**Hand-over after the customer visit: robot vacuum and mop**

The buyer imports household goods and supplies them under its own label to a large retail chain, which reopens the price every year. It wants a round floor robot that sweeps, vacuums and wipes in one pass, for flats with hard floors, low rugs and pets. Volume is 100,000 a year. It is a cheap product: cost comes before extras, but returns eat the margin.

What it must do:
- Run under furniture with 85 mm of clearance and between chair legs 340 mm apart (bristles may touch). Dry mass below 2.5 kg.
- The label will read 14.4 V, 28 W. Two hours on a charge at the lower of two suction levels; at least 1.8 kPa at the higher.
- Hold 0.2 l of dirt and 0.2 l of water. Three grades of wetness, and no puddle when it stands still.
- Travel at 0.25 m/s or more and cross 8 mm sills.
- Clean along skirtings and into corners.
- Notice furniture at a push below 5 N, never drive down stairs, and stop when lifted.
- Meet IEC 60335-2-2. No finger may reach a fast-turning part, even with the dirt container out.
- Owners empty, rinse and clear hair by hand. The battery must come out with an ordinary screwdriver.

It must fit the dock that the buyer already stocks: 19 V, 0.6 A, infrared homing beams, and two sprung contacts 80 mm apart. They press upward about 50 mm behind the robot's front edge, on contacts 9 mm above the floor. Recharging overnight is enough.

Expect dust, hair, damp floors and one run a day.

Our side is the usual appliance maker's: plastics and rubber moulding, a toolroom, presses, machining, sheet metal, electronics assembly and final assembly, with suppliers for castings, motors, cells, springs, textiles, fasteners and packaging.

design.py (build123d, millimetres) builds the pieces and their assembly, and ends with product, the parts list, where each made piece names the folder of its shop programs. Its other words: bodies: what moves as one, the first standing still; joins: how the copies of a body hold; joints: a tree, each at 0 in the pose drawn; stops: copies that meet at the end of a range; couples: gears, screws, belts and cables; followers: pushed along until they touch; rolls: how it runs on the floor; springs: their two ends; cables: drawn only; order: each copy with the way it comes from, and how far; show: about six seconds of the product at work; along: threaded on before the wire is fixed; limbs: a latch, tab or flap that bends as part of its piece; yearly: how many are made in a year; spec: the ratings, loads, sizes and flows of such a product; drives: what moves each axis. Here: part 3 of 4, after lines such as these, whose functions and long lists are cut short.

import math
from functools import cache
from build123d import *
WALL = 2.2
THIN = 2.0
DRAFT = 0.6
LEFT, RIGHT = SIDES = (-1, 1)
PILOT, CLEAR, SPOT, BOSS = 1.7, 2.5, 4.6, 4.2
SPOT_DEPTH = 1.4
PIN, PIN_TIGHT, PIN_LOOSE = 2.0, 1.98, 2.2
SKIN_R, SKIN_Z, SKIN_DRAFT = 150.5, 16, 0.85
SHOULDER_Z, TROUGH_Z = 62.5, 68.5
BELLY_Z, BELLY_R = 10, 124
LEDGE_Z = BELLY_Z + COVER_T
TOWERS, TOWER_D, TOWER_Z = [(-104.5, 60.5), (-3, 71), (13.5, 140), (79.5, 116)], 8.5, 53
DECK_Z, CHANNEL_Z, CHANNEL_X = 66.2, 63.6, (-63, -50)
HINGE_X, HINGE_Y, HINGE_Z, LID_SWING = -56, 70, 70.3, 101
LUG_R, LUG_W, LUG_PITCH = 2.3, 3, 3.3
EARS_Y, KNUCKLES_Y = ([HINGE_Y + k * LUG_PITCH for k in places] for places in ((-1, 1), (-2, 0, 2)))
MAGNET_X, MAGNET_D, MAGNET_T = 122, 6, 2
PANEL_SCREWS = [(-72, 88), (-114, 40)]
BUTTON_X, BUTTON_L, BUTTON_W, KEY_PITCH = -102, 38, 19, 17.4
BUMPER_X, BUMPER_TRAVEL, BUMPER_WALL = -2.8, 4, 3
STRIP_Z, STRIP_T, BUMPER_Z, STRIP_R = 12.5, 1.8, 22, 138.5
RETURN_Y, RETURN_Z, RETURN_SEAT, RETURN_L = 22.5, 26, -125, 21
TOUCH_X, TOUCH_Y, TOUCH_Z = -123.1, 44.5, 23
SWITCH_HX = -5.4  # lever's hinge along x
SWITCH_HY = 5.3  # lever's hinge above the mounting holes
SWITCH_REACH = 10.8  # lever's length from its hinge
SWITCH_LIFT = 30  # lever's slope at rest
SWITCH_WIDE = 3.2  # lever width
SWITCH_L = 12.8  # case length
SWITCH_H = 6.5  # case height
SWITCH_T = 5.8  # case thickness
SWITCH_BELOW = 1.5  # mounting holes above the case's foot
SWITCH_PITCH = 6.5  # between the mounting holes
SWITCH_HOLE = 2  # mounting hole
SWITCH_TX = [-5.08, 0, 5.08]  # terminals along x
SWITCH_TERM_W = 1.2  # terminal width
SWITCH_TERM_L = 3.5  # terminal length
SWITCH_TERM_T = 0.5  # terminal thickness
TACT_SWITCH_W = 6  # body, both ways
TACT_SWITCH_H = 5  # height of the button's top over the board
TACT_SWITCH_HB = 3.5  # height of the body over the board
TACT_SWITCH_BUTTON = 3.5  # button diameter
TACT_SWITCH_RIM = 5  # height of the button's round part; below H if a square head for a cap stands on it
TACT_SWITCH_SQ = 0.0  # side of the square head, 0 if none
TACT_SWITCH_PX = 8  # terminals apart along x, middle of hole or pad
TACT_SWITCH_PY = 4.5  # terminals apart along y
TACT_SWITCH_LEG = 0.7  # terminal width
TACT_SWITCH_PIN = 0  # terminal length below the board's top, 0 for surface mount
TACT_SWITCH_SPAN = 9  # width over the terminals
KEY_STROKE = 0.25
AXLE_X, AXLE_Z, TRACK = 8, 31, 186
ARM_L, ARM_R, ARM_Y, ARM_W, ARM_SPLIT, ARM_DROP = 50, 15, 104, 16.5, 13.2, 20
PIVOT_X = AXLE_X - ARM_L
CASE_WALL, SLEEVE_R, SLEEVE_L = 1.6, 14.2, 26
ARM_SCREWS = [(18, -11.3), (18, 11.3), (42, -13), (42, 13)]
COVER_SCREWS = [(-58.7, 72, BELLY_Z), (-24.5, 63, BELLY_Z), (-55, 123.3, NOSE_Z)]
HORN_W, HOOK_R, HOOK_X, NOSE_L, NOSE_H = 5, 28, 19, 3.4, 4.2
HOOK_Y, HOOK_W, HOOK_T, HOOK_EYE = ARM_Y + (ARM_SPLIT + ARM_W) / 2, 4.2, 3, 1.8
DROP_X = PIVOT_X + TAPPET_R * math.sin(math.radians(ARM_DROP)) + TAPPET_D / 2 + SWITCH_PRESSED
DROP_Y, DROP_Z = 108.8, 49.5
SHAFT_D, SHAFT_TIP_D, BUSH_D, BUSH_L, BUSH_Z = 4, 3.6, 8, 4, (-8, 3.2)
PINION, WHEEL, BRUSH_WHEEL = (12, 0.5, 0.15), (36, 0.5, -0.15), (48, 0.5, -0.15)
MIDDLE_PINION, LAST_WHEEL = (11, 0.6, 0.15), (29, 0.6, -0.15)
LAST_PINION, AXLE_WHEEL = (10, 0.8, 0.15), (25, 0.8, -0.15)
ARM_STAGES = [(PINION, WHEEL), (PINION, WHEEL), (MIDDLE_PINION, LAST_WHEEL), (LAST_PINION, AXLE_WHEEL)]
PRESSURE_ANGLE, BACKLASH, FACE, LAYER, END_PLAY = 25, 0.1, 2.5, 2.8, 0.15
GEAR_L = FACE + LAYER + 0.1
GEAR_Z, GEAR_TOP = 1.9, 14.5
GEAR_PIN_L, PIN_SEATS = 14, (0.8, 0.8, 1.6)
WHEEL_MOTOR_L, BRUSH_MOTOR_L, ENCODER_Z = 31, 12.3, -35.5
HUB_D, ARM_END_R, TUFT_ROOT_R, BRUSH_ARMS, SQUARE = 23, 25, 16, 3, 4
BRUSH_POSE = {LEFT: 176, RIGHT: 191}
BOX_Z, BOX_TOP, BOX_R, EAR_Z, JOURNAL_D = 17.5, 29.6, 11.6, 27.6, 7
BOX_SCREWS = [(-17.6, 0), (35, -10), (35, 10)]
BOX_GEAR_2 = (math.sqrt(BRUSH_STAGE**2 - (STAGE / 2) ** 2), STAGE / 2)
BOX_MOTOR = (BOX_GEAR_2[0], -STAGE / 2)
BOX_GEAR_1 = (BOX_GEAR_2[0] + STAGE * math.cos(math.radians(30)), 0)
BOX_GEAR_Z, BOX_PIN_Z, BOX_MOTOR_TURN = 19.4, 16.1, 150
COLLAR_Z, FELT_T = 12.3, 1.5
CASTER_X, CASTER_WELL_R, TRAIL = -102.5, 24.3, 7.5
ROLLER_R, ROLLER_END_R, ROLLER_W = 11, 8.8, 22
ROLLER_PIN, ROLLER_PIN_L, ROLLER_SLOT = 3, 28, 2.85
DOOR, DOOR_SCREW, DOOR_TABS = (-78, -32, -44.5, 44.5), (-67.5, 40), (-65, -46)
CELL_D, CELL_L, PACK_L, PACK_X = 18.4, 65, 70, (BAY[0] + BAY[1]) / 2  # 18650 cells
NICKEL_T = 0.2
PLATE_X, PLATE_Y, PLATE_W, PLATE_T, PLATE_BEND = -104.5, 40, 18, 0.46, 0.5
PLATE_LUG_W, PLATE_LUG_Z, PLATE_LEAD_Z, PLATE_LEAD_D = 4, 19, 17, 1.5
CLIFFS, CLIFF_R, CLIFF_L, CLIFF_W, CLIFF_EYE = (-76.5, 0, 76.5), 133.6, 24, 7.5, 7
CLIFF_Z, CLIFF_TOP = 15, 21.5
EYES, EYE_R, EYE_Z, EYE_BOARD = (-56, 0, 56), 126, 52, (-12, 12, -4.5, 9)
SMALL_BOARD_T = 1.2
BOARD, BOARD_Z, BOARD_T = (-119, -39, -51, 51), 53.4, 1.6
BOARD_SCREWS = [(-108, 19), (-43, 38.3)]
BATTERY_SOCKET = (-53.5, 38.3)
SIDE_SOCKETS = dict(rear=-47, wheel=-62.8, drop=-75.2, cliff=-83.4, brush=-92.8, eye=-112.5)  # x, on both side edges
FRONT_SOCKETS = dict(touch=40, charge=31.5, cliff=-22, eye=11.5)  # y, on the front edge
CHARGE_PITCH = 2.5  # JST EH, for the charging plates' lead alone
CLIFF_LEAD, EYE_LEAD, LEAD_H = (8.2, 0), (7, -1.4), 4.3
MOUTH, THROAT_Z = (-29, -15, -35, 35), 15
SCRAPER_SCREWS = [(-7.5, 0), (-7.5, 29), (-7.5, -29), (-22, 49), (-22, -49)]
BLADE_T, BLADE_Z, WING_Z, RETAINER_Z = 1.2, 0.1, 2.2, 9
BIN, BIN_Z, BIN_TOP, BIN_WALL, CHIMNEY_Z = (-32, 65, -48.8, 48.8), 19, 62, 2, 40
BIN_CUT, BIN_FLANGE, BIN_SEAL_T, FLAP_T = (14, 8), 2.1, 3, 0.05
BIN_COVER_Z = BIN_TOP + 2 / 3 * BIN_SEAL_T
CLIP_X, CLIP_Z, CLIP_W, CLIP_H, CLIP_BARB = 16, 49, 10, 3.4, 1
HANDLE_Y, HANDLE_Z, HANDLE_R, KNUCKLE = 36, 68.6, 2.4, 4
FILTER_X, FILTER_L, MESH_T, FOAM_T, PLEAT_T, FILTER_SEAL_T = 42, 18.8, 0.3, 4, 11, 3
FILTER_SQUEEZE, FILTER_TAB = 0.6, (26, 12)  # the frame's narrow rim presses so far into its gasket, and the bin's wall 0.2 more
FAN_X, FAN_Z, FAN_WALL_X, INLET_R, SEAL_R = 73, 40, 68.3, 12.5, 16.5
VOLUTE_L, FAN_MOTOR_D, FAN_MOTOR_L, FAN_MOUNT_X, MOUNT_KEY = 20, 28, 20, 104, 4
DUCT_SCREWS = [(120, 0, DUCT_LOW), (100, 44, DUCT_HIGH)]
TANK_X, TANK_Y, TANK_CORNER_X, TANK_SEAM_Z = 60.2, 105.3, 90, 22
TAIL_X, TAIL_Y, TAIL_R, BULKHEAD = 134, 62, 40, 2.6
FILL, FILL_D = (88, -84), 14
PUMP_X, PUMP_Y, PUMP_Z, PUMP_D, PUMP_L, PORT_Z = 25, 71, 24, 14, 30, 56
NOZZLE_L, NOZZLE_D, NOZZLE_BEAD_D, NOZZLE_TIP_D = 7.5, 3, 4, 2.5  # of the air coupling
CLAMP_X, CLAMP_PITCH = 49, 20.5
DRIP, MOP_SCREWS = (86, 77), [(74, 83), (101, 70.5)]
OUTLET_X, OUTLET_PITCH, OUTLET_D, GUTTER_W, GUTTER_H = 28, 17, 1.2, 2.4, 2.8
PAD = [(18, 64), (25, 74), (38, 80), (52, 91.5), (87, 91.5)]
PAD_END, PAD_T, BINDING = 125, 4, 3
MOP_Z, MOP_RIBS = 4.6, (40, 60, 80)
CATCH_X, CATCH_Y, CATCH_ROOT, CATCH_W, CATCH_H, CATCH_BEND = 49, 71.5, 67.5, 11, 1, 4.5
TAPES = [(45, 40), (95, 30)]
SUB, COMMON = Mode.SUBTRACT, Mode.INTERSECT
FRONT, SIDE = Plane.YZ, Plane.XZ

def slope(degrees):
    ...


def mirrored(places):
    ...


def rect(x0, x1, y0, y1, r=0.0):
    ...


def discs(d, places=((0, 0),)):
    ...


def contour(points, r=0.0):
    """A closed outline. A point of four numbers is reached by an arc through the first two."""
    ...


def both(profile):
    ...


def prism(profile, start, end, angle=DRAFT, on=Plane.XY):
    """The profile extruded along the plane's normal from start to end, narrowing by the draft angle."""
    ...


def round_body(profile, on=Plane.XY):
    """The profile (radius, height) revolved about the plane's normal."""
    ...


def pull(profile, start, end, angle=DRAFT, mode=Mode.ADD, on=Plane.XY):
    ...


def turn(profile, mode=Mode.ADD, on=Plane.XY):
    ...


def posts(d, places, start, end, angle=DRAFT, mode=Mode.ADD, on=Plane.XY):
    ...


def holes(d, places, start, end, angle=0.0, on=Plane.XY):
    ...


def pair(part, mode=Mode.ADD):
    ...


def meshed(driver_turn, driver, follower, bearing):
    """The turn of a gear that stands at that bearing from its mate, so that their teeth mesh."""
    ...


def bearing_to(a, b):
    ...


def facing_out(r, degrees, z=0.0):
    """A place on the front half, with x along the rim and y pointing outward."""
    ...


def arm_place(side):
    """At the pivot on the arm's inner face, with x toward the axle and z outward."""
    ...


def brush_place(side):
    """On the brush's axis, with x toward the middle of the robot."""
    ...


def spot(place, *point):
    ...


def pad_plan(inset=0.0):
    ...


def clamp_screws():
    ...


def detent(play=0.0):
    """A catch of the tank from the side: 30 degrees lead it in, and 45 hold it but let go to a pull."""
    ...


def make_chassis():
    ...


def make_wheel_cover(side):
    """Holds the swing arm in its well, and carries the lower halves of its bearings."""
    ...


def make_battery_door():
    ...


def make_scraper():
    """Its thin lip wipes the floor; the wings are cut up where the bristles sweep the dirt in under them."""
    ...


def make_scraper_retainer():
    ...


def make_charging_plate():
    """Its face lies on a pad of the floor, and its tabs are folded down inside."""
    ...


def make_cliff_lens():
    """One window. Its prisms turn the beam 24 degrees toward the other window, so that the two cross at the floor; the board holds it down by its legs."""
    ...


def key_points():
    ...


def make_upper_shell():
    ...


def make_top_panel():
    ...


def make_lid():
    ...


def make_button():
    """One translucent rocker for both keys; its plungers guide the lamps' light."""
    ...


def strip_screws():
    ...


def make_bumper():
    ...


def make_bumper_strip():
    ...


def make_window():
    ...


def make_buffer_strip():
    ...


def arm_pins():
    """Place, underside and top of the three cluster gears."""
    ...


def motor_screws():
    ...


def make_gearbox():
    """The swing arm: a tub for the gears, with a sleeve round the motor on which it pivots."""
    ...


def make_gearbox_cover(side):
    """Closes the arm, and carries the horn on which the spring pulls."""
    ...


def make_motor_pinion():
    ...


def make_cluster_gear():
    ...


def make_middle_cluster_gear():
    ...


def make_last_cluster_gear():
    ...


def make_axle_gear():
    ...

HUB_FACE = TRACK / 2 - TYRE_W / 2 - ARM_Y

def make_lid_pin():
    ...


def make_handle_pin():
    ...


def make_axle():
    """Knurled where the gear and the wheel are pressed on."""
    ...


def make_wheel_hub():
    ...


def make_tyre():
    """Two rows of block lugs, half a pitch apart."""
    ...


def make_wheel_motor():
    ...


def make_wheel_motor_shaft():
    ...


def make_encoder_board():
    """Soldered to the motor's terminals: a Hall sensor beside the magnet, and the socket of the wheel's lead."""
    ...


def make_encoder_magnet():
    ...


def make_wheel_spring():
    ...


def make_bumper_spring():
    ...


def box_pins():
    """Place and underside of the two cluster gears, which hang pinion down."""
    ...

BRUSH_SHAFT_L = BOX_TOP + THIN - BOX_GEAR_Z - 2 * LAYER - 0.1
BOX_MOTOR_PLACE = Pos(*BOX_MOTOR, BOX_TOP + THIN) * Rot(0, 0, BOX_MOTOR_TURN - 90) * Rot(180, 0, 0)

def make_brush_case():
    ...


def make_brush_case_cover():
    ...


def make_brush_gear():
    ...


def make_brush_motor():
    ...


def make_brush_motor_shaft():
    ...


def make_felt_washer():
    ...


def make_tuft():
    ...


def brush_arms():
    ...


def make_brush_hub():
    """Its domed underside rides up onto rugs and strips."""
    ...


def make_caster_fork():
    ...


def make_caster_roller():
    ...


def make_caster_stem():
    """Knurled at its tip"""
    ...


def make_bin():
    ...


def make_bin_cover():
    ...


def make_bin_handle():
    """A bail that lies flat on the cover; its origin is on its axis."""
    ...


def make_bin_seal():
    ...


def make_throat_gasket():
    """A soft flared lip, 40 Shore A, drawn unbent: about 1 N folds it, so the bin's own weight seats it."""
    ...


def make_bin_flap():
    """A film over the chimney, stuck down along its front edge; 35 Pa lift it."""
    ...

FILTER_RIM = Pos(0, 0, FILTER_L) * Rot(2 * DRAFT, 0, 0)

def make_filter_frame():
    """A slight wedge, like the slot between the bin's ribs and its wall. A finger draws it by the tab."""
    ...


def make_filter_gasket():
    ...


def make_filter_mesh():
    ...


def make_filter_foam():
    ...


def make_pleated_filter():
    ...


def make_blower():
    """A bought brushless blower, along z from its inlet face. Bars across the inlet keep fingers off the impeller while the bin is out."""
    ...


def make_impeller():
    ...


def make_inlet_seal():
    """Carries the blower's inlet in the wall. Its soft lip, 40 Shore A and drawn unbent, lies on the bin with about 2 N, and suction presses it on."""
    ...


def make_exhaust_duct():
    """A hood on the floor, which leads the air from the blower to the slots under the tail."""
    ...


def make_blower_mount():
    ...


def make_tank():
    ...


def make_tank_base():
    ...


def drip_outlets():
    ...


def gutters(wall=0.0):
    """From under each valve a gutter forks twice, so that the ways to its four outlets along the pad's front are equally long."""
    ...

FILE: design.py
@cache
def make_mop_plate():
    top, half, screws = MOP_Z + WALL, CATCH_W / 2, mirrored(MOP_SCREWS)
    tongue = Pos(0, CATCH_Y) * (rect(CATCH_X - 4, CATCH_ROOT, -half - 1.5, half + 1.5) - rect(CATCH_X - 2.5, CATCH_ROOT, -half, half))
    with BuildPart() as plate:
        pull(pad_plan(BINDING), MOP_Z, top, 0)
        pull(pad_plan(BINDING) - pad_plan(BINDING + 1.3), top, top + 2)
        pull(both(rect(PAD[0][0] + BINDING + 0.5, 110, 48, 49.3)), top, top + 2)
        pull(sum((rect(x, x + 1.3, -48.5, 48.5) for x in MOP_RIBS), Sketch()), top, top + 2)
        posts(SPOT + 3, screws, top, BELLY_Z)
        holes(SPOT + 0.2, screws, MOP_Z, BELLY_Z - 1.6, DRAFT)
        holes(CLEAR, screws, MOP_Z, BELLY_Z)
        pull(gutters(1.2), top, top + GUTTER_H, 0)
        pull(gutters(), top, top + GUTTER_H, 0, SUB)
        posts(OUTLET_D + 2.4, drip_outlets(), MOP_Z, PAD_T, 10)  # they touch the pad, which draws the water out
        holes(OUTLET_D, drip_outlets(), PAD_T, top)
        pull(both(tongue), MOP_Z, top, 0, SUB)
        pair(prism(detent(), 1 - half - CATCH_Y, half - 1 - CATCH_Y, 0, SIDE))  # the catches that keep the tank in
        pair(prism(contour([(CATCH_X - 3, MOP_Z), (CATCH_X + 9, MOP_Z), (CATCH_X - 3, MOP_Z + 0.8)]), -half - 1 - CATCH_Y, half + 1 - CATCH_Y, 0, SIDE), SUB)  # their tips clear the pad
    return plate.part


@cache
def make_mop_pad():
    with BuildPart() as pad:
        pull(pad_plan(BINDING), 0, PAD_T, 0)
    return pad.part


@cache
def make_pad_binding():
    with BuildPart() as binding:
        pull(pad_plan() - pad_plan(BINDING), 0, PAD_T, 0)
        outer = [e for face in binding.faces().filter_by(Plane.XY) for e in face.outer_wire().edges()]
        fillet(outer, 1.5)
    return binding.part


@cache
def make_hook_tape():
    with BuildPart() as tape:
        pull(rect(-10, 10, -20, 20), PAD_T, MOP_Z, 0)
    return tape.part


@cache
def make_fill_plug():
    r = FILL_D / 2
    with BuildPart() as plug:
        turn([(0, 2), (r + 2.5, 2), (r + 2.5, 0), (r + 0.2, 0), (r + 0.2, -THIN), (r + 0.6, -THIN - 0.4), (r + 0.6, -3), (r - 0.6, -5), (r - 2, -5), (r - 1.9, 0), (0, 0)])
        pull(rect(r, r + 4.2, -2, 2, 1), 0.8, 2, 0)
    return plug.part


@cache
def make_drip_valve():
    with BuildPart() as valve:
        turn([(1, WALL + 1), (4, WALL + 1), (4, WALL), (2.75, WALL), (2.75, 0), (3.1, -0.3), (2.4, -1), (1.2, -2.4), (0.4, -2.4)])
    return valve.part


@cache
def make_port_grommet():
    with BuildPart() as grommet:
        turn([(1.7, -0.8), (4.2, -0.8), (4.2, 0), (3.1, 0), (3.1, THIN), (3.4, THIN), (2.8, 4), (2.7, 7), (1.2, 11), (0.4, 11), (1.7, 7)])
    return grommet.part


COUPLING_X = TANK_X - BULKHEAD / 2


@cache
def make_air_coupling():
    """Its nozzle passes the tank's wall, and the bead seals in the grommet's free sleeve, which follows it wherever the tank lies in its play."""
    face, neck, bead = 2.2, NOZZLE_D / 2, NOZZLE_BEAD_D / 2
    tip = face + NOZZLE_L
    nozzle = [(neck, face), (neck, tip - 3.4), (bead, tip - 2.4), (bead, tip - 1.8), (NOZZLE_TIP_D / 2, tip), (0.62, tip)]
    with BuildPart() as coupling:
        turn([(0.6, -8), (1.45, -8), (1.8, -6), (1.55, -6), (1.55, -2.3), (4.2, -2.3), (4.2, -1), (2.5, -1), (2.5, 1), (4.2, 1), (4.2, face), *nozzle, (0.52, 0)])
    return coupling.part


@cache
def make_pump():
    """A bought diaphragm air pump, along z from its head."""
    r = PUMP_D / 2
    with BuildPart() as pump:
        turn([(0, 3), (0.8, 3), (0.8, -5), (1.45, -5), (1.45, 0), (r - 1, 0), (r, 1), (r, 12), (r - 0.5, 12), (r - 0.5, 13), (r, 13), (r, PUMP_L - 0.5), (r - 0.5, PUMP_L), (0, PUMP_L)])
    return pump.part


@cache
def make_pump_clamp():
    r, half = PUMP_D / 2, CLAMP_PITCH / 2
    with BuildPart() as clamp:
        pull(discs(PUMP_D + 2 * THIN) + rect(-20, 20, 0, THIN), -4, 4, 0, on=FRONT)
        pull(rect(-3.2, 3.2, -half - 3, half + 3, 2.5), 0, PUMP_D, mode=COMMON)
        holes(PUMP_D, [(0, 0)], -4, 4, on=FRONT)
        holes(CLEAR, [(0, side * half) for side in SIDES], 0, r)
        holes(SPOT, [(0, side * half) for side in SIDES], THIN, r + 3, -DRAFT)
    return clamp.part


@cache
def make_air_hose():
    bend, start = (PORT_Z - PUMP_Z) / 2, PUMP_X - 0.5
    with BuildPart() as hose:
        with BuildLine(SIDE) as path:
            Line((start, PUMP_Z), (start - 5, PUMP_Z))
            CenterArc((start - 5, PUMP_Z + bend - 3), bend - 3, 270, -90)
            Line((start - 2 - bend, PUMP_Z + bend - 3), (start - 2 - bend, PORT_Z - bend + 3))
            CenterArc((start - 5, PORT_Z - bend + 3), bend - 3, 180, -90)
            Line((start - 5, PORT_Z), (COUPLING_X - 2.6, PORT_Z))
        with BuildSketch(Plane(path.wires()[0] @ 0, z_dir=path.wires()[0] % 0)):
            Circle(2.2)
            Circle(1.3, mode=SUB)
        sweep(path=path.wires()[0])
    return hose.part


# ---------------------------------------------------------------- Boards, battery, switches and standard parts

@cache
def make_main_board():
    with BuildPart() as board:
        pull(rect(*BOARD, 2), 0, BOARD_T, 0)
        holes(2.4, mirrored(BOARD_SCREWS), 0, BOARD_T)
    return board.part


@cache
def make_cliff_board():
    with BuildPart() as board:
        pull(rect(-CLIFF_L / 2, CLIFF_L / 2, -CLIFF_W / 2, CLIFF_W / 2, 0.5), 0, SMALL_BOARD_T, 0)
        holes(2.4, [(0, 0)], 0, SMALL_BOARD_T)
    return board.part


@cache
def make_wall_board():
    """It lies on its post with the parts down."""
    with BuildPart() as board:
        pull(rect(*EYE_BOARD, 1), 0, SMALL_BOARD_T, 0)
        holes(2.4, [(0, 0)], 0, SMALL_BOARD_T)
    return board.part


def cell_points():
    return [(a * CELL_D / 2, b * CELL_D / 2) for a in SIDES for b in SIDES]


def pack_plan(by):
    return rect(-CELL_D - by, CELL_D + by, -CELL_D - by, CELL_D + by, CELL_D / 2 + by)


@cache
def make_battery_sleeve():
    with BuildPart() as sleeve:
        pull(pack_plan(0.4), -PACK_L / 2, PACK_L / 2, 0)
        pull(pack_plan(0.02), 0.4 - PACK_L / 2, PACK_L / 2 - 0.4, 0, SUB)
        pull(pack_plan(-4), -PACK_L / 2, PACK_L / 2, 0, SUB)
    return sleeve.part


@cache
def make_battery_cells():
    """Four cells in series, with the nickel strips welded to their ends."""
    r, end, half = CELL_D / 2 - 0.02, CELL_L / 2, CELL_D / 2
    cell = round_body([(0, -end), (r - 0.4, -end), (r, 0.5 - end), (r, end - 1.7), (r - 0.4, end - 1.2), (3.3, end - 1.2), (3.3, end), (0, end)])
    with BuildPart() as cells:
        add([Pos(x, y, end) * Rot(0 if x * y > 0 else 180, 0, 0) * cell for x, y in cell_points()])
        pull(both(rect(-half - 3, half + 3, half - 3, half + 3)), 0, -NICKEL_T, 0)
        pull(rect(-half - 3, -half + 3, -half - 3, half + 3), CELL_L, CELL_L + NICKEL_T, 0)
    return cells.part


@cache
def make_protection_board():
    with BuildPart() as board:
        pull(pack_plan(-1), 0, 1, 0)
        pull(rect(-9, -3, -5, 5) + rect(2, 9, -7, -1) + rect(2, 9, 1, 7), 1, 2.6, 0)
    return board.part


def make_switch_case():
    top = SWITCH_H - SWITCH_BELOW
    with BuildPart() as case:
        with Locations((0, top - SWITCH_H / 2, SWITCH_T / 2)):
            Box(SWITCH_L, SWITCH_H, SWITCH_T)
        chamfer(case.edges().filter_by(Axis.Z), 0.4)
        with Locations((-SWITCH_PITCH / 2, 0, SWITCH_T / 2), (SWITCH_PITCH / 2, 0, SWITCH_T / 2)):
            Cylinder(SWITCH_HOLE / 2, SWITCH_T, mode=Mode.SUBTRACT)
        with Locations((SWITCH_HX, SWITCH_HY, SWITCH_T / 2)):
            Cylinder(0.65, SWITCH_WIDE + 0.2, mode=Mode.SUBTRACT)  # groove for the lever's hinge
        with BuildSketch(Plane.XY.offset(SWITCH_T - 1.2)):
            with Locations((0, top - SWITCH_H / 2)):
                Rectangle(SWITCH_L, SWITCH_H)
                Rectangle(SWITCH_L - 0.4, SWITCH_H - 0.4, mode=Mode.SUBTRACT)
        extrude(amount=0.15, mode=Mode.SUBTRACT)  # joint of case and cover
    return case.part


def make_switch_lever():
    with BuildPart() as lever:
        with Locations(Location((SWITCH_HX, SWITCH_HY, SWITCH_T / 2), (0, 0, SWITCH_LIFT))):
            Cylinder(0.6, SWITCH_WIDE)  # its hub, which turns the wiping contact inside
            with Locations((SWITCH_REACH / 2, 0, 0)):
                Box(SWITCH_REACH, 0.3, SWITCH_WIDE)
    return lever.part


def make_switch_terminals():
    with BuildPart() as tabs:
        with Locations(*[(x, -SWITCH_BELOW - SWITCH_TERM_L / 2, SWITCH_T / 2) for x in SWITCH_TX]):
            Box(SWITCH_TERM_T, SWITCH_TERM_L, SWITCH_TERM_W)
    return tabs.part


def make_tact_switch_body():
    side, pin = TACT_SWITCH_W / 2, TACT_SWITCH_PX / 2
    leg = [(side - 0.3, 1), (side - 0.3, 1.3), (side + 0.7, 1.3), (side + 0.7, 0.3), (TACT_SWITCH_SPAN / 2, 0.3), (TACT_SWITCH_SPAN / 2, 0), (side + 0.4, 0), (side + 0.4, 1)]
    if TACT_SWITCH_PIN:  # kinked, so that it holds in the board until it is soldered
        leg = [(side - 0.3, 1), (side - 0.3, 1.3), (pin + 0.15, 1.3), (pin + 0.15, 0), (TACT_SWITCH_SPAN / 2, -1), (pin + 0.15, -2), (pin + 0.1, -TACT_SWITCH_PIN),
               (pin - 0.1, -TACT_SWITCH_PIN), (pin - 0.15, -2), (TACT_SWITCH_SPAN / 2 - 0.3, -1), (pin - 0.15, 0), (pin - 0.15, 1)]
    with BuildPart() as body:
        with Locations((0, 0, (TACT_SWITCH_HB - 0.4) / 2)):
            Box(TACT_SWITCH_W, TACT_SWITCH_W, TACT_SWITCH_HB - 0.4)
        with Locations((0, 0, TACT_SWITCH_HB - 0.2)):
            Box(TACT_SWITCH_W - 0.3, TACT_SWITCH_W - 0.3, 0.4)  # the steel cover
        with Locations(*[(s * 0.38 * TACT_SWITCH_W, t * 0.38 * TACT_SWITCH_W, TACT_SWITCH_HB + 0.1) for s in (-1, 1) for t in (-1, 1)]):
            Cylinder(0.07 * TACT_SWITCH_W, 0.2)  # the pegs that rivet it on
        with Locations((0, 0, TACT_SWITCH_HB)):
            Cylinder(TACT_SWITCH_BUTTON / 2 + 0.1, 2.6, mode=Mode.SUBTRACT)
        for y in (-TACT_SWITCH_PY / 2, TACT_SWITCH_PY / 2):
            with BuildSketch(Plane.XZ.offset(y)):
                with BuildLine():
                    Polyline(*leg, close=True)
                make_face()
                mirror(about=Plane.YZ)
            extrude(amount=TACT_SWITCH_LEG / 2, both=True)
    return body.part


def make_tact_switch_button():
    with BuildPart() as button:
        with Locations((0, 0, TACT_SWITCH_HB - 0.8)):
            Cylinder(TACT_SWITCH_BUTTON / 2, TACT_SWITCH_RIM - TACT_SWITCH_HB + 0.8, align=(Align.CENTER, Align.CENTER, Align.MIN))
        chamfer(button.faces().sort_by(Axis.Z)[-1].edges(), 0.15)
        if TACT_SWITCH_SQ:
            with Locations((0, 0, (TACT_SWITCH_RIM + TACT_SWITCH_H) / 2)):
                Box(TACT_SWITCH_SQ, TACT_SWITCH_SQ, TACT_SWITCH_H - TACT_SWITCH_RIM)  # a cap presses onto it
    return button.part


@cache
def make_screw(d, length, head, high, tip):
    """A pan head screw with a cross recess; a tapping screw has a long tip."""
    r = head / 2
    with BuildPart() as screw:
        turn([(0, -length), (0.1 * d if tip > 1 else 0.38 * d, -length), (d / 2, tip - length), (d / 2, 0), (r, 0), (r, 0.55 * high), (0.88 * r, 0.83 * high, 0.66 * r, high), (0, high)])
        pull(rect(-0.55 * r, 0.55 * r, -0.1 * d, 0.1 * d) + rect(-0.1 * d, 0.1 * d, -0.55 * r, 0.55 * r), high, 0.4 * high, 0, SUB)
    return screw.part


def make_tapping_screw(length):
    return make_screw(2.2, length, 4.2, 1.83, 1.76)


@cache
def make_rod(d, length, bore=0.0):
    """A dowel pin, a disc magnet or a plain bush."""
    with BuildPart() as rod:
        posts(d, [(0, 0)], 0, length, 0)
        chamfer(rod.edges().filter_by(GeomType.CIRCLE), 0.2)
        if bore:
            holes(bore, [(0, 0)], 0, length)
    return rod.part


# ---------------------------------------------------------------- Assembly

UPSIDE_DOWN, ALONG_X, ALONG_Y = Rot(180, 0, 0), Rot(0, 90, 0), Rot(-90, 0, 0)
ARMS, BRUSHES = [arm_place(side) for side in SIDES], [brush_place(side) for side in SIDES]
BUMPER = Pos(BUMPER_X, 0, 0)
FAN = Plane((FAN_X, 0, FAN_Z), x_dir=(0, 1, 0), z_dir=(1, 0, 0)).location
FILTER = Plane((FILTER_X, 0, BIN_Z + BIN_WALL - 0.15), x_dir=(0, 1, 0), z_dir=(1, 0, slope(DRAFT))).location
PACK = Pos(PACK_X, 0, LEDGE_Z + CELL_D + 0.4) * ALONG_Y
BOARD_TOP = BOARD_Z + BOARD_T
GROMMET_X = TANK_X + 1.3 + (PORT_Z - TANK_SEAM_Z) * slope(SKIN_DRAFT)
CLIFF_PLACES = [facing_out(CLIFF_R, angle) for angle in CLIFFS]
CLIFF_BOARDS = [place * Pos(0, 0, CLIFF_TOP + SMALL_BOARD_T) * Rot(0, 180, 0) for place in CLIFF_PLACES]
WALL_BOARDS = [facing_out(EYE_R, angle, EYE_Z) * Rot(0, 180, 0) for angle in EYES]
PLATES = [Pos(PLATE_X, side * PLATE_Y) for side in SIDES]
SWITCHES = [Plane((x, side * y, z + SWITCH_T / 2), x_dir=(0, side, 0), z_dir=(0, 0, side)).location * Pos(0, 0, -SWITCH_T / 2)
            for x, y, z in ((TOUCH_X, TOUCH_Y, TOUCH_Z), (DROP_X, DROP_Y, DROP_Z)) for side in SIDES]


def arm_gears(arm):
    """Places of the three clusters and the axle gear, each turned into mesh."""
    places, turned = [], 0
    for (x, under, _), stage in zip(arm_pins(), ARM_STAGES):
        turned = meshed(turned, *stage, 0)
        places.append(arm * Pos(x, 0, under) * Rot(0, 0, turned))
    return places + [arm * Pos(ARM_L, 0) * Rot(0, 0, meshed(turned, *ARM_STAGES[-1], 0))]


def brush_gears(side):
    """Places of the brush, the second and first cluster and the motor's shaft, each turned into mesh."""
    box, (first, second), brush = brush_place(side), box_pins(), BRUSH_POSE[side] + 90 * side
    turn_2 = meshed(brush, BRUSH_WHEEL, PINION, bearing_to((0, 0), BOX_GEAR_2))
    turn_1 = meshed(turn_2, WHEEL, PINION, bearing_to(BOX_GEAR_2, BOX_GEAR_1))
    turn_0 = meshed(turn_1, WHEEL, PINION, bearing_to(BOX_GEAR_1, BOX_MOTOR))
    clusters = [box * Pos(*place, under + GEAR_L) * Rot(0, 0, turned) * UPSIDE_DOWN for (place, under), turned in ((second, turn_2), (first, turn_1))]
    return [box * Rot(0, 0, brush), *clusters, box * Pos(*BOX_MOTOR, BOX_TOP + THIN) * Rot(0, 0, turn_0) * UPSIDE_DOWN]


ARM_GEARS, BRUSH_GEARS = [arm_gears(arm) for arm in ARMS], [brush_gears(side) for side in SIDES]

if __name__ == "__main__":
    short_screw, screw, long_screw = (make_tapping_screw(length) for length in (6.5, 9.5, 13))
    shell_screw, motor_screw = make_screw(2.9, 9.5, 5.5, 2.41, 2.32), make_screw(2, 4, 4, 1.6, 0.24)
    assembly = Compound(children=[
        Pos() * make_chassis(),  # Chassis-1
        Pos() * make_upper_shell(),  # Upper shell-1
        Pos() * make_top_panel(),  # Top panel-1
        Pos() * make_lid(),  # Lid-1
        Pos(BUTTON_X, 0) * make_button(),  # Button-1
        *[Pos(HINGE_X, side * (KNUCKLES_Y[-1] + LUG_W / 2), HINGE_Z) * Rot(-90 * side, 0, 0) * make_lid_pin() for side in SIDES],  # Lid pin
        *[Pos(MAGNET_X, 0, z) * make_rod(MAGNET_D, MAGNET_T) for z in (TROUGH_Z - MAGNET_T - 0.05, TROUGH_Z + 0.05)],  # Magnet
        *[Pos(x, y, TOWER_Z - WALL) * UPSIDE_DOWN * shell_screw for x, y in mirrored(TOWERS)],  # Shell screw
        *[Pos(x, y, DECK_Z - 1.8) * UPSIDE_DOWN * short_screw for x, y in mirrored(PANEL_SCREWS)],  # Panel screw
        BUMPER * make_bumper(),  # Bumper-1
        BUMPER * make_bumper_strip(),  # Bumper strip-1
        BUMPER * make_window(),  # Window-1
        BUMPER * make_buffer_strip(),  # Buffer strip-1
        *[BUMPER * Pos(x, y, STRIP_Z + SPOT_DEPTH) * UPSIDE_DOWN * long_screw for x, y in strip_screws()],  # Strip screw
        *[Pos(RETURN_SEAT - RETURN_L, side * RETURN_Y, RETURN_Z) * ALONG_X * make_bumper_spring() for side in SIDES],  # Bumper spring
        *[place * make_switch_case() for place in SWITCHES],  # Microswitch
        *[place * make_switch_terminals() for place in SWITCHES],  # Microswitch terminals
        *[place * make_switch_lever() for place in SWITCHES],  # Microswitch lever
        *[arm * make_gearbox() for arm in ARMS],  # Gearbox
        ARMS[0] * make_gearbox_cover(LEFT),  # Left gearbox cover-1
        ARMS[1] * make_gearbox_cover(RIGHT),  # Right gearbox cover-1
        *[arm * Pos(x, y, ARM_W - 1.9) * screw for arm in ARMS for x, y in ARM_SCREWS],  # Gearbox screw
        *[arm * make_wheel_motor() for arm in ARMS],  # Wheel motor
        *[arm * make_wheel_motor_shaft() for arm in ARMS],  # Wheel motor shaft
        *[arm * make_encoder_board() for arm in ARMS],  # Encoder board
        *[arm * make_encoder_magnet() for arm in ARMS],  # Encoder magnet
        *[arm * Pos(x, y, CASE_WALL) * motor_screw for arm in ARMS for x, y in motor_screws()],  # Motor screw
        *[arm * Pos(0, 0, GEAR_Z - 0.2) * make_motor_pinion() for arm in ARMS],  # Motor pinion
        *[gears[0] * make_cluster_gear() for gears in ARM_GEARS],  # Cluster gear
        *[gears[1] * make_middle_cluster_gear() for gears in ARM_GEARS],  # Middle cluster gear
        *[gears[2] * make_last_cluster_gear() for gears in ARM_GEARS],  # Last cluster gear
        *[gears[3] * make_axle_gear() for gears in ARM_GEARS],  # Axle gear
        *[arm * Pos(x, 0, seat) * make_rod(PIN, GEAR_PIN_L) for arm in ARMS for (x, _, _), seat in zip(arm_pins(), PIN_SEATS)],  # Gear pin
        *[arm * Pos(ARM_L, 0, z) * make_rod(BUSH_D, BUSH_L, SHAFT_D) for arm in ARMS for z in BUSH_Z],  # Bush
        *[arm * Pos(ARM_L, 0) * make_axle() for arm in ARMS],  # Axle
        *[arm * Pos(ARM_L, 0, HUB_FACE) * make_wheel_hub() for arm in ARMS],  # Wheel hub
        *[arm * Pos(ARM_L, 0, HUB_FACE) * make_tyre() for arm in ARMS],  # Tyre
        Pos() * make_wheel_cover(LEFT),  # Left wheel cover-1
        Pos() * make_wheel_cover(RIGHT),  # Right wheel cover-1
        *[Pos(x, y, z + SPOT_DEPTH) * UPSIDE_DOWN * short_screw for x, y, z in mirrored(COVER_SCREWS)],  # Cover screw
        *[Pos(PIVOT_X + HORN_W / 2, side * HOOK_Y, AXLE_Z + HOOK_R) * ALONG_X * Rot(0, 0, 90) * make_wheel_spring() for side in SIDES],  # Wheel spring
        *[box * make_brush_case() for box in BRUSHES],  # Brush case
        *[box * make_brush_case_cover() for box in BRUSHES],  # Brush case cover
        *[box * Pos(x, y, BOX_TOP + THIN) * screw for box in BRUSHES for x, y in BOX_SCREWS],  # Brush case screw
        *[box * BOX_MOTOR_PLACE * make_brush_motor() for box in BRUSHES],  # Brush motor
        *[gears[3] * make_brush_motor_shaft() for gears in BRUSH_GEARS],  # Brush motor shaft
        *[box * BOX_MOTOR_PLACE * Pos(x, y, THIN) * motor_screw for box in BRUSHES for x, y in motor_screws()],  # Motor screw
        *[gears[3] * Pos(0, 0, BRUSH_SHAFT_L - LAYER) * make_motor_pinion() for gears in BRUSH_GEARS],  # Motor pinion
        *[place * make_cluster_gear() for gears in BRUSH_GEARS for place in gears[1:3]],  # Cluster gear
        *[gears[0] * make_brush_gear() for gears in BRUSH_GEARS],  # Brush gear
        *[box * Pos(*place, BOX_PIN_Z) * make_rod(PIN, GEAR_PIN_L) for box in BRUSHES for place, _ in box_pins()],  # Brush gear pin
        *[box * Pos(0, 0, COLLAR_Z) * make_felt_washer() for box in BRUSHES],  # Felt washer
        *[gears[0] * make_brush_hub() for gears in BRUSH_GEARS],  # Brush hub
        *[gears[0] * arm * make_tuft() for gears in BRUSH_GEARS for arm in brush_arms()],  # Tuft
        Pos(CASTER_X, 0) * make_caster_fork(),  # Caster fork-1
        Pos(CASTER_X, 0) * make_caster_stem(),  # Caster stem-1
        Pos(CASTER_X + TRAIL, 0, ROLLER_R) * ALONG_Y * make_caster_roller(),  # Caster roller-1
        Pos(CASTER_X + TRAIL, -ROLLER_PIN_L / 2, ROLLER_R) * ALONG_Y * make_rod(ROLLER_PIN, ROLLER_PIN_L),  # Roller pin-1
        Pos() * make_scraper(),  # Scraper-1
        Pos() * make_scraper_retainer(),  # Scraper retainer-1
        *[Pos(x, y, RETAINER_Z + SPOT_DEPTH) * UPSIDE_DOWN * short_screw for x, y in SCRAPER_SCREWS],  # Scraper screw
        Pos(0, 0, THROAT_Z) * make_throat_gasket(),  # Throat gasket-1
        PACK * make_battery_sleeve(),  # Battery sleeve-1
        PACK * Pos(0, 0, 0.4 + NICKEL_T - PACK_L / 2) * make_battery_cells(),  # Battery cells-1
        PACK * Pos(0, 0, 0.4 + 2 * NICKEL_T - PACK_L / 2 + CELL_L) * make_protection_board(),  # Battery protection board-1
        Pos() * make_battery_door(),  # Battery door-1
        Pos(*DOOR_SCREW, BELLY_Z + SPOT_DEPTH) * UPSIDE_DOWN * short_screw,  # Door screw-1
        *[place * make_charging_plate() for place in PLATES],  # Charging plate
        *[place * Rot(0, 0, turned) * Pos(CLIFF_EYE, 0) * make_cliff_lens() for place in CLIFF_PLACES for turned in (0, 180)],  # Cliff lens
        *[place * make_cliff_board() for place in CLIFF_BOARDS],  # Cliff board
        *[place * UPSIDE_DOWN * short_screw for place in CLIFF_BOARDS],  # Cliff screw
        *[place * make_wall_board() for place in WALL_BOARDS],  # Wall board
        *[place * UPSIDE_DOWN * short_screw for place in WALL_BOARDS],  # Wall board screw
        Pos(0, 0, BOARD_Z) * make_main_board(),  # Main board-1
        *[Pos(x, y, BOARD_TOP) * short_screw for x, y in mirrored(BOARD_SCREWS)],  # Board screw
        *[Pos(x, y, BOARD_TOP) * Rot(0, 0, 90) * make_tact_switch_body() for x, y in key_points()],  # Key switch
        *[Pos(x, y, BOARD_TOP) * make_tact_switch_button() for x, y in key_points()],  # Key button
        FAN * make_blower(),  # Blower-1
        FAN * make_impeller(),  # Impeller-1

        FAN * make_inlet_seal(),  # Inlet seal-1
        FAN * Pos(0, 0, FAN_MOUNT_X - FAN_X) * make_blower_mount(),  # Blower mount-1
        Pos() * make_exhaust_duct(),  # Exhaust duct-1
        *[Pos(*place) * short_screw for place in DUCT_SCREWS],  # Duct screw
        Pos() * make_bin(),  # Bin-1
        Pos() * make_bin_cover(),  # Bin cover-1
        Pos(0, 0, BIN_COVER_Z - BIN_SEAL_T) * make_bin_seal(),  # Bin seal-1
        Pos(0, 0, CHIMNEY_Z) * make_bin_flap(),  # Bin flap-1
        Pos(CLIP_X, 0, HANDLE_Z) * make_bin_handle(),  # Bin handle-1
        *[Pos(CLIP_X, side * (HANDLE_Y + KNUCKLE / 2), HANDLE_Z) * Rot(-90 * side, 0, 0) * make_handle_pin() for side in SIDES],  # Handle pin
        FILTER * make_filter_frame(),  # Filter frame-1
        FILTER * Pos(0, 0, 1.5) * make_filter_mesh(),  # Filter mesh-1
        FILTER * Pos(0, 0, 1.5 + MESH_T) * make_filter_foam(),  # Filter foam-1
        FILTER * Pos(0, 0, 1.5 + MESH_T + FOAM_T) * make_pleated_filter(),  # Pleated filter-1
        FILTER * FILTER_RIM * Pos(0, 0, -FILTER_SQUEEZE) * make_filter_gasket(),  # Filter gasket-1
        Pos(PUMP_X, PUMP_Y, PUMP_Z) * ALONG_X * make_pump(),  # Pump-1
        Pos(CLAMP_X, PUMP_Y, PUMP_Z) * make_pump_clamp(),  # Pump clamp-1
        *[Pos(x, y, PUMP_Z + THIN) * short_screw for x, y in clamp_screws()],  # Clamp screw
        Pos(0, PUMP_Y) * make_air_hose(),  # Air hose-1
        Pos(COUPLING_X, PUMP_Y, PORT_Z) * ALONG_X * make_air_coupling(),  # Air coupling-1
        Pos() * make_tank(),  # Tank-1
        Pos() * make_tank_base(),  # Tank base-1
        Pos(*FILL, SHOULDER_Z - 3) * make_fill_plug(),  # Fill plug-1
        Pos(GROMMET_X, PUMP_Y, PORT_Z) * ALONG_X * make_port_grommet(),  # Port grommet-1
        *[Pos(x, y, BELLY_Z) * make_drip_valve() for x, y in mirrored([DRIP])],  # Drip valve
        Pos() * make_mop_plate(),  # Mop plate-1
        *[Pos(x, y, BELLY_Z - 1.6) * UPSIDE_DOWN * short_screw for x, y in mirrored(MOP_SCREWS)],  # Mop screw
        *[Pos(x, y) * make_hook_tape() for x, y in mirrored(TAPES)],  # Hook tape
        Pos() * make_mop_pad(),  # Mop pad-1
        Pos() * make_pad_binding(),  # Pad binding-1
    ])


# ---------------------------------------------------------------- Product

BLACK, SATIN, SMOKE, WHITE = "#1d1b1b plastic", "#2c2e2f plastic", "#5a5260 plastic", "#f0eee6 plastic"
UP, DOWN, AHEAD, BACK = (0, 0, 1), (0, 0, -1), (-1, 0, 0), (1, 0, 0)
HANDS = ("left", "right")
CATCHES = [f"{hand} tank catch" for hand in HANDS]
POWER, SIGNAL = ("black", "red", "white", "yellow", "green", "blue"), ("black", "green")
WHEEL_MOTOR = "brushed DC motor 370, 12 V 3 W, 6000 rpm, with Hall encoder"
BRUSH_MOTOR = "small brushed DC motor 300, 12 V 1 W, 5600 rpm"
BLOWER = "brushless motor with centrifugal blower, 14.4 V 20 W, 26500 rpm, 2000 Pa, ball bearings, speed input and tachometer, finger guard in its inlet"
BATTERY = "lithium-ion battery pack 4S1P 18650, 14.4 V 2600 mAh, with protection board and thermistor"
MICROSWITCH = "detector switch with long-stroke lever and wiping contact, 13 x 6, 0.1 A, 0.35 N, switches after 1.5 of its 5.3 mm"
KEY = "tactile switch 6 x 6 x 5, surface mount, 1.6 N"
MOTOR_THREADS = [{"male": False, "d": 2, "pitch": 0.4, "from": [x, y, 0], "to": [x, y, -3.5]} for x, y in motor_screws()]


def made(name, material, finish, **more):
    return {name: {"folder": name.lower().replace(" ", "_"), "material": material, "finish": finish, **more}}


def bought(name, what, material, finish, grams, **more):
    return {name: {"bought": what, "material": material, "finish": finish, "grams": grams, **more}}


def standard(what, *names):
    return {name: {"bought": what} for name in names}


def copies(name, count, which=None):
    """The first count copies of a piece, or set number which of such sets."""
    return [f"{name}-{(which or 0) * count + k + 1}" for k in range(count)]


def put(names, way=UP, travel=70, **more):
    return {"put": [names] if isinstance(names, str) else names, "from": way, "travel": travel, **more}


def first(*names):
    return {"put": list(names)}


def hinge(name, on, at, axis, **more):
    return {"name": name, "type": "hinge", "on": on, "moves": name, "at": at, "axis": axis, **more}


def slide(name, on, at, axis, travel, **more):
    return {"name": name, "type": "slide", "on": on, "moves": name, "at": at, "axis": axis, "range": [0, travel], **more}


def gear_train(stages):
    """Couples along a train of (joint, copy, teeth that turn the one before, teeth that are turned by the next), from the driven joint back to the motor."""
    return [{"follows": b[0], "drive": a[0], "ratio": -a[3] / b[2], "between": [b[1], a[1]]} for a, b in zip(stages, stages[1:])]


def cable(d, colour, *points):
    return {"d": d, "finish": f"{colour} plastic", "through": [p if isinstance(p[0], str) else ("frame", *p) for p in points]}


def loom(d, colours, terminals, way, across, *points, on="frame"):
    """A lead with a core from each terminal; the cores run side by side."""
    shifts = [Vector(across) * d * (k - (len(terminals) - 1) / 2) for k in range(len(terminals))]
    return [cable(d, colour, (on, terminal, way), *[(tuple(Vector(at) + shift), onward) for at, onward in points])
            for colour, terminal, shift in zip(colours, terminals, shifts)]


def row(place, count, pitch=1):
    return [spot(place, pitch * (k - (count - 1) / 2), 0, 0) for k in range(count)]


def cliff_terminals(board):
    return row(board * Pos(*CLIFF_LEAD, -LEAD_H) * Rot(0, 0, 90), 3)


def wall_terminals(board):
    return row(board * Pos(*EYE_LEAD, -LEAD_H), 5)


def switch_terminals(place):
    return [spot(place, x, -SWITCH_BELOW - SWITCH_TERM_L, SWITCH_T / 2) for x in SWITCH_TX[:2]]


def side_socket(name, side):
    x, z = SIDE_SOCKETS[name], BOARD_TOP + 2.5
    return [((x, side * (BOARD[3] + 3), z), (0, -side, 0)), ((x, side * BOARD[3], z), (0, -side, 0))]


def front_socket(y):
    return [((BOARD[0] - 6, y, BOARD_TOP - 3.5), UP), ((BOARD[0], y, BOARD_TOP + 2.5), BACK)]


level = BOARD_TOP + 2.5
bodies, joints, joins, couples, stops, followers, limbs, springs, drives, cables, groups = {"frame": []}, *([] for _ in range(10))

# Rails: the pack gives 14.4 V (12 to 16.8 V, 3 A) through the fuse and the main switch, a MOSFET that the power key closes and the controller holds.
# The dock's 19 V 0.6 A comes in by the two plates to a CN3704 charger (0.5 A, 16.8 V +-1%), which works without the controller and wakes a flat pack.
# A step-down converter, fed by pack or dock, makes 3.3 V 0.6 A for controller, radio, gyroscope, sensors and buzzer.
# Wheel motors: a DRV8870 bridge each (limited to 0.4 A, which the controller reads), six-core lead with the Hall encoder; no brakes, the bridges short the motors.
# Brush motors (0.3 A at stall) and pump (0.2 A): a low-side MOSFET and a diode each, two-core leads.
# The controller pulses all 12 V motors down from the pack's voltage.
# Blower: its own driver, 1.4 A, four-core lead with speed and tachometer.
# Cliff and wall boards, bumper and drop switches: a lead each to an input of the controller.
# Leads run pin to pin, and the right edge's sockets are the left's turned round: black is pin 1 of a wheel or cliff lead, and pin 5 (ground) of a wall lead.
# The left brush's plug alone has black on the plus pin, so that the brushes turn against each other.
# Stopping: the power key switches everything off, and the drop switches stop all drives when a wheel hangs free; there is no emergency stop.
# An arm that its own drive pushes down at a sill is told from a free one by its motor's current.
for k, (side, hand) in enumerate(zip(SIDES, HANDS)):
    n, out, inward, arm, box = k + 1, (0, side, 0), (0, -side, 0), ARMS[k], BRUSHES[k]
    cover, box_clusters = f"{hand.title()} gearbox cover-1", copies("Cluster gear", 2, k + 1)
    pins, box_pin_names, bushes, tufts = copies("Gear pin", 3, k), copies("Brush gear pin", 2, k), copies("Bush", 2, k), copies("Tuft", BRUSH_ARMS, k)
    suspension, wheel, brush = f"{hand} suspension", f"{hand} wheel", f"{hand} brush"
    wheel_train = [(wheel, f"Axle gear-{n}", 0, AXLE_WHEEL[0]), (f"{wheel} gear 3", f"Last cluster gear-{n}", LAST_PINION[0], LAST_WHEEL[0]),
                   (f"{wheel} gear 2", f"Middle cluster gear-{n}", MIDDLE_PINION[0], WHEEL[0]), (f"{wheel} gear 1", f"Cluster gear-{n}", PINION[0], WHEEL[0]), (f"{wheel} rotor", f"Motor pinion-{n}", PINION[0], 0)]
    brush_train = [(brush, f"Brush gear-{n}", 0, BRUSH_WHEEL[0]), (f"{brush} gear 2", box_clusters[0], PINION[0], WHEEL[0]), (f"{brush} gear 1", box_clusters[1], PINION[0], WHEEL[0]),
                   (f"{brush} rotor", f"Motor pinion-{n + 2}", PINION[0], 0)]
    bodies |= {joint: [copy] for joint, copy, *_ in wheel_train + brush_train}
    bodies[suspension] = [f"Gearbox-{n}", cover, f"Wheel motor-{n}", f"Encoder board-{n}", *pins, *bushes, *copies("Gearbox screw", 4, k), *copies("Motor screw", 2, k)]
    bodies[wheel] += [f"Axle-{n}", f"Wheel hub-{n}", f"Tyre-{n}"]
    bodies[f"{wheel} rotor"] += [f"Wheel motor shaft-{n}", f"Encoder magnet-{n}"]
    bodies[brush] += [f"Brush hub-{n}", *tufts]
    bodies[f"{brush} rotor"] += [f"Brush motor shaft-{n}"]
    joints.append(hinge(suspension, "frame", spot(arm, 0, 0, -SLEEVE_L / 2), (0, 1, 0), range=[0, ARM_DROP], lifted=True, holds_by="load"))
    joints += [hinge(stage[0], suspension, spot(place, 0, 0, 1), (0, -1, 0)) for stage, place in zip(wheel_train, ARM_GEARS[k][::-1] + [arm])]
    joints += [hinge(stage[0], "frame", spot(place, 0, 0, 0)[:2] + (BOX_GEAR_Z + 2,), (0, 0, side)) for stage, place in zip(brush_train, BRUSH_GEARS[k])]
    couples += gear_train(wheel_train) + gear_train(brush_train)
    stops += [{"joint": suspension, "at": 0, "between": [f"Gearbox-{n}", "Chassis-1"]}, {"joint": suspension, "at": ARM_DROP, "between": [cover, "Chassis-1"]}]
    y0, y1 = (side * CATCH_Y + edge * (CATCH_W / 2 + 0.5) for edge in SIDES)
    limbs.append({"name": CATCHES[k], "of": "Mop plate-1", "box": [[CATCH_X - 3, y0, MOP_Z - 1], [CATCH_ROOT, y1, BELLY_Z + CATCH_H + 0.5]],
                  "at": [CATCH_ROOT, side * CATCH_Y, MOP_Z + 1], "axis": [0, -1, 0], "range": [0, CATCH_BEND]})
    for name, number, pressed_by in ((f"{hand} bumper switch", n, "Bumper-1"), (f"{hand} drop switch", n + 2, cover)):
        bodies[name] = [f"Microswitch lever-{number}"]
        joints.append(hinge(name, "frame", spot(SWITCHES[number - 1], SWITCH_HX, SWITCH_HY, SWITCH_T / 2), (0, 0, -side), range=[0, SWITCH_LIFT]))
        followers.append({"joint": name, "between": [f"Microswitch lever-{number}", pressed_by], "toward": -1})
        joins.append([f"Microswitch-{number}", "Chassis-1", "press"])
    bodies[f"key {n}"] = [f"Key button-{n}"]
    joints.append(slide(f"key {n}", "frame", (*key_points()[k], BOARD_TOP + TACT_SWITCH_H), DOWN, KEY_STROKE))
    followers.append({"joint": f"key {n}", "between": [f"Key button-{n}", "Button-1"], "toward": -1})
    springs += [{"copy": f"Wheel spring-{n}", "from": [suspension, (PIVOT_X + HORN_W / 2, side * HOOK_Y, AXLE_Z + HOOK_R)], "to": ["frame", (HOOK_X, side * HOOK_Y, AXLE_Z + HOOK_R)]},
                {"copy": f"Bumper spring-{n}", "from": ["bumper", (RETURN_SEAT - RETURN_L, side * RETURN_Y, RETURN_Z)], "to": ["frame", (RETURN_SEAT, side * RETURN_Y, RETURN_Z)]}]
    joins += [[copy, f"Gearbox-{n}", "press"] for copy in pins + bushes] + [[copy, f"Brush case-{n}", "press"] for copy in box_pin_names]
    joins += [[copy, f"Brush hub-{n}", "overmould"] for copy in tufts]
    joins += [[f"Motor pinion-{n}", f"Wheel motor shaft-{n}", "press"], [f"Motor pinion-{n + 2}", f"Brush motor shaft-{n}", "press"], [f"Axle gear-{n}", f"Axle-{n}", "press"],
              [f"Encoder magnet-{n}", f"Wheel motor shaft-{n}", "press"],
              [f"Wheel hub-{n}", f"Axle-{n}", "press"], [f"Tyre-{n}", f"Wheel hub-{n}", "press"], [f"Brush hub-{n}", f"Brush gear-{n}", "snap"], [f"Lid pin-{n}", "Lid-1", "press"],
              [f"Handle pin-{n}", "Bin handle-1", "press"], [f"Drip valve-{n}", "Tank base-1", "press"], [f"Key switch-{n}", "Main board-1", "solder"],
              [f"Charging plate-{n}", "Chassis-1", "stake"]]
    # 59:1 at 70% from 2.7 mN m (stall 18, limited to 7.7 to spare the teeth), and 36:1 at 75% from 0.9 mN m (stall 4)
    drives += [{"joint": wheel, "by": [f"Wheel motor-{n}", f"Wheel motor shaft-{n}"], "rated": 0.11, "peak": 0.32, "speed": 550},
               {"joint": brush, "by": [f"Brush motor-{n}", f"Brush motor shaft-{n}"], "rated": 0.024, "peak": 0.1, "speed": 900}]
    groups += [
        {"group": f"{hand} arm", "steps": [
            first(f"Gearbox-{n}"), put(bushes[0], inward, 30), put([bushes[1], *pins], out, 30),
            put([f"Wheel motor-{n}", f"Wheel motor shaft-{n}", f"Encoder board-{n}", f"Encoder magnet-{n}"], inward, 40), put(copies("Motor screw", 2, k), out, 25),
            *[put(stage[1], out, 25) for stage in wheel_train[::-1]], put(f"Axle-{n}", out, 45), put(cover, out, 20), put(copies("Gearbox screw", 4, k), out, 20),
            put(f"@{hand} tyre", inward, 45)]},
        {"group": f"{hand} brush motor", "steps": [
            first(f"Brush case cover-{n}"), put([f"Brush motor-{n}", f"Brush motor shaft-{n}"], UP, 20), put(copies("Motor screw", 2, k + 2), DOWN, 15), put(f"Motor pinion-{n + 2}", DOWN, 15)]},
        {"group": f"{hand} brush drive", "steps": [
            first(f"Brush case-{n}"), put(box_pin_names, UP, 25), *[put(stage[1], UP, 30) for stage in brush_train[:3]], put(f"@{hand} brush motor", UP, 20)]},
        {"group": f"{hand} side brush", "steps": [first(*tufts), put(f"Brush hub-{n}", UP, 15)]}]
    groups.insert(0, {"group": f"{hand} tyre", "steps": [first(f"Wheel hub-{n}"), put(f"Tyre-{n}", out, 25)]})
    cables += [
        *loom(0.8, POWER, row(Pos(PIVOT_X, side * 68, AXLE_Z + 10.5), 6), UP, (-side, 0, 0.5), ((PIVOT_X - 1, side * 69, 49), UP), ((-53, side * 66, level), (-1, -0.5 * side, 0)),
              *side_socket("wheel", side), on=suspension),
        *loom(0.9, SIGNAL, switch_terminals(SWITCHES[k + 2]), UP, (1, 0, 1), ((-25, side * 99, 59), (-0.7, -side, 0)), ((-45, side * 90, 58.5), (-1, -0.3 * side, 0)),
              ((-68, side * 78, level), (-0.6, -side, 0)), *side_socket("drop", side)),
        *loom(0.7, POWER, cliff_terminals(CLIFF_BOARDS[2 * k]), UP, (-0.7 * side, 0, 0.7), ((-40, side * 127.5, 45), (-0.3, -0.1 * side, 1)), ((-48, side * 123.5, 56), (-0.6, -side, 0.2)),
              ((-57, side * 100, level), (-0.5, -side, 0)), ((-78, side * 72, level), (-0.4, -side, 0)), *side_socket("cliff", side)),
        *loom(1.1, POWER, [spot(box * BOX_MOTOR_PLACE, 0, y, -BRUSH_MOTOR_L - 2.5) for y in (-9, 9)], UP, (1, 0, 1), ((SIDE_SOCKETS["brush"], side * 62, level), inward), *side_socket("brush", side)),
        *loom(0.7, POWER, wall_terminals(WALL_BOARDS[2 * k])[::-1], UP, (side, 0, 0), ((-84, side * 92, level + 2.5), (-1, -0.8 * side, 0)), ((SIDE_SOCKETS["eye"], side * 64, level), inward),
              *side_socket("eye", side)),
        *loom(0.9, SIGNAL, switch_terminals(SWITCHES[k]), BACK, (0, 1, 0), ((-112, side * 41, 32), UP), ((-119, side * 39.5, 42), (-1, 0, 0.6)), *front_socket(side * FRONT_SOCKETS["touch"]))]

plate_leads = [spot(place, PLATE_W / 2, (PLATE_W - PLATE_LUG_W) / 2, PLATE_LEAD_Z) for place in PLATES]
cables += [
    *loom(1, POWER, [(FAN_X + VOLUTE_L + 1.5, -FAN_MOTOR_D / 2 - 3, FAN_Z + z) for z in (-1.5, -0.5, 0.5, 1.5)], (0, -1, 0), (0, 0, 1), ((88, -48, 48), (-1, -0.8, 0.3)), ((68, -57.6, 54), AHEAD), ((-30, -59, level), AHEAD),
          ((-39.5, -60, level), AHEAD), *side_socket("rear", LEFT)[1:]),
    *loom(1.1, POWER, [(PUMP_X + x, PUMP_Y, PUMP_Z + PUMP_D / 2) for x in (14.5, 17.5)], UP, (1, 0, 1), ((36, 63, 48), (-0.6, -0.4, 1)), ((18, 59, level), AHEAD), ((-39.5, 60, level), AHEAD), *side_socket("rear", RIGHT)[1:]),
    # the pack's lead lies in a loop, so that it is plugged in with the pack outside its bay
    *[cable(1.3, colour, ((-57, PACK_L / 2 - 3.2, 22 - 2.5 * k), (0, 1, 0)), ((-48, y, 17), BACK), ((-39.5, y, 24), UP), ((-48, y, 30), AHEAD), ((-59.5, y, 36), UP),
            ((x, BATTERY_SOCKET[1], 45), UP), ((x, BATTERY_SOCKET[1], BOARD_Z - 1), UP))
      for k, colour in zip((-1, 0, 1), ("black", "white", "red")) for x, y in [(BATTERY_SOCKET[0] + 2.5 * k, BATTERY_SOCKET[1] + 1.4 * k)]],
    *loom(0.7, POWER, cliff_terminals(CLIFF_BOARDS[1]), UP, (0, -1, 0), ((-128, -19, 42), (0.2, -0.4, 1)), *front_socket(FRONT_SOCKETS["cliff"])),
    *loom(0.7, POWER, wall_terminals(WALL_BOARDS[1])[::-1], UP, (0, 1.4, 0), ((-130, -6, level + 3), (-1, 0.4, 0)), ((-134, 4, level + 1), (0, 1, -0.1)), ((BOARD[0], FRONT_SOCKETS["eye"], level), BACK)),
    cable(1.3, "black", (plate_leads[0], (1, 0, 1)), ((-100, -32, 42), (-1, 0.3, 0.4)), ((-117, -8, 44), (0, 1, 0)), ((-119, 20, 44), (-0.3, 1, 0.1)), *front_socket(FRONT_SOCKETS["charge"] - CHARGE_PITCH / 2)),
    cable(1.3, "red", (plate_leads[1], (1, 0, 1)), ((-102, 38, 42), (-1, -0.3, 0.2)), ((-118, 31, 45), AHEAD), *front_socket(FRONT_SOCKETS["charge"] + CHARGE_PITCH / 2))]

FILTERS, MOP = ["Filter frame-1", "Filter mesh-1", "Filter foam-1", "Pleated filter-1", "Filter gasket-1"], ["Mop plate-1", "Mop pad-1", "Pad binding-1", *copies("Hook tape", 4), *copies("Mop screw", 4)]

product = {
    "name": "Robot vacuum and mop",
    "yearly": 100000,
    "pieces": {
        **made("Chassis", "ABS", BLACK), **made("Upper shell", "ABS", BLACK), **made("Top panel", "ABS", SATIN), **made("Lid", "ABS", SATIN), **made("Button", "PC", "#202222 plastic"),
        **made("Bumper", "ABS", BLACK), **made("Bumper strip", "ABS", BLACK), **made("Window", "PC", "#22160f plastic"), **made("Buffer strip", "rubber NBR", "black rubber"),
        **made("Bumper spring", "stainless steel 304", "stainless steel"), **made("Wheel spring", "spring steel", "zinc steel"),
        **made("Gearbox", "acetal (POM)", BLACK), **made("Left gearbox cover", "acetal (POM)", BLACK), **made("Right gearbox cover", "acetal (POM)", BLACK),
        **made("Left wheel cover", "ABS", BLACK), **made("Right wheel cover", "ABS", BLACK), **made("Wheel hub", "ABS", BLACK), **made("Tyre", "TPE", "black rubber"),
        **made("Motor pinion", "PA6", WHITE), **made("Cluster gear", "acetal (POM)", WHITE), **made("Middle cluster gear", "acetal (POM)", WHITE),
        **made("Last cluster gear", "PA6", WHITE), **made("Axle gear", "acetal (POM)", WHITE),
        **made("Axle", "cold-heading steel C10C", "zinc steel"), **made("Brush case", "acetal (POM)", BLACK), **made("Brush case cover", "acetal (POM)", BLACK), **made("Brush gear", "PA6", WHITE),
        **made("Brush hub", "TPU", BLACK), **made("Felt washer", "felt", "grey felt"),
        **made("Caster fork", "acetal (POM)", BLACK), **made("Caster roller", "acetal (POM)", BLACK), **made("Caster stem", "cold-heading steel C10C", "zinc steel"),
        **made("Scraper", "rubber NBR", "black rubber"), **made("Scraper retainer", "ABS", BLACK), **made("Throat gasket", "rubber NBR", "black rubber"), **made("Battery door", "ABS", BLACK),
        **made("Charging plate", "brass C260", "nickel", set=True), **made("Cliff lens", "PC", "#120c0c plastic"),
        **made("Main board", "FR4", "green"), **made("Cliff board", "FR4", "green"), **made("Wall board", "FR4", "green"),
        **made("Inlet seal", "rubber NBR", "black rubber"), **made("Blower mount", "silicone", "grey rubber"), **made("Exhaust duct", "ABS", BLACK),
        **made("Bin", "ABS", "clear"), **made("Bin cover", "ABS", "clear"), **made("Bin handle", "ABS", BLACK), **made("Bin seal", "foam", "black foam"),
        **made("Bin flap", "PET", "clear", flexible=True), **made("Filter frame", "ABS", "grey plastic"), **made("Filter mesh", "fabric", "white fabric"), **made("Filter foam", "foam", "black foam"),
        **made("Filter gasket", "foam", "black foam"),
        **made("Lid pin", "cold-heading steel C10C", "zinc steel"), **made("Handle pin", "cold-heading steel C10C", "zinc steel"),
        **made("Pump clamp", "ABS", BLACK), **made("Air coupling", "acetal (POM)", WHITE), **made("Tank", "ABS", SMOKE), **made("Tank base", "ABS", SMOKE),
        **made("Fill plug", "silicone", "grey rubber"), **made("Mop plate", "ABS", BLACK), **made("Mop pad", "fabric", "#7fd2ee fabric"),
        **bought("Wheel motor", WHEEL_MOTOR, "steel", "zinc steel", 50, threads=MOTOR_THREADS), **bought("Wheel motor shaft", WHEEL_MOTOR, "steel", "steel", 1),
        **bought("Encoder board", WHEEL_MOTOR, "FR4", "green plastic", 1.5), **bought("Encoder magnet", WHEEL_MOTOR, "ferrite", "dark grey plastic", 1.3),
        **bought("Brush motor", BRUSH_MOTOR, "steel", "zinc steel", 21.6, threads=MOTOR_THREADS), **bought("Brush motor shaft", BRUSH_MOTOR, "steel", "steel", 0.4),
        **bought("Blower", BLOWER, "PBT-GF30", "light grey plastic", 85), **bought("Impeller", BLOWER, "PBT-GF30", WHITE, 12),
        **bought("Pump", "miniature diaphragm air pump 12 V 1.5 W", "steel", "light grey plastic", 15),
        **bought("Battery sleeve", BATTERY, "PVC", "#1557d6 plastic", 7), **bought("Battery cells", BATTERY, "steel", "#7d5fa8 plastic", 186),
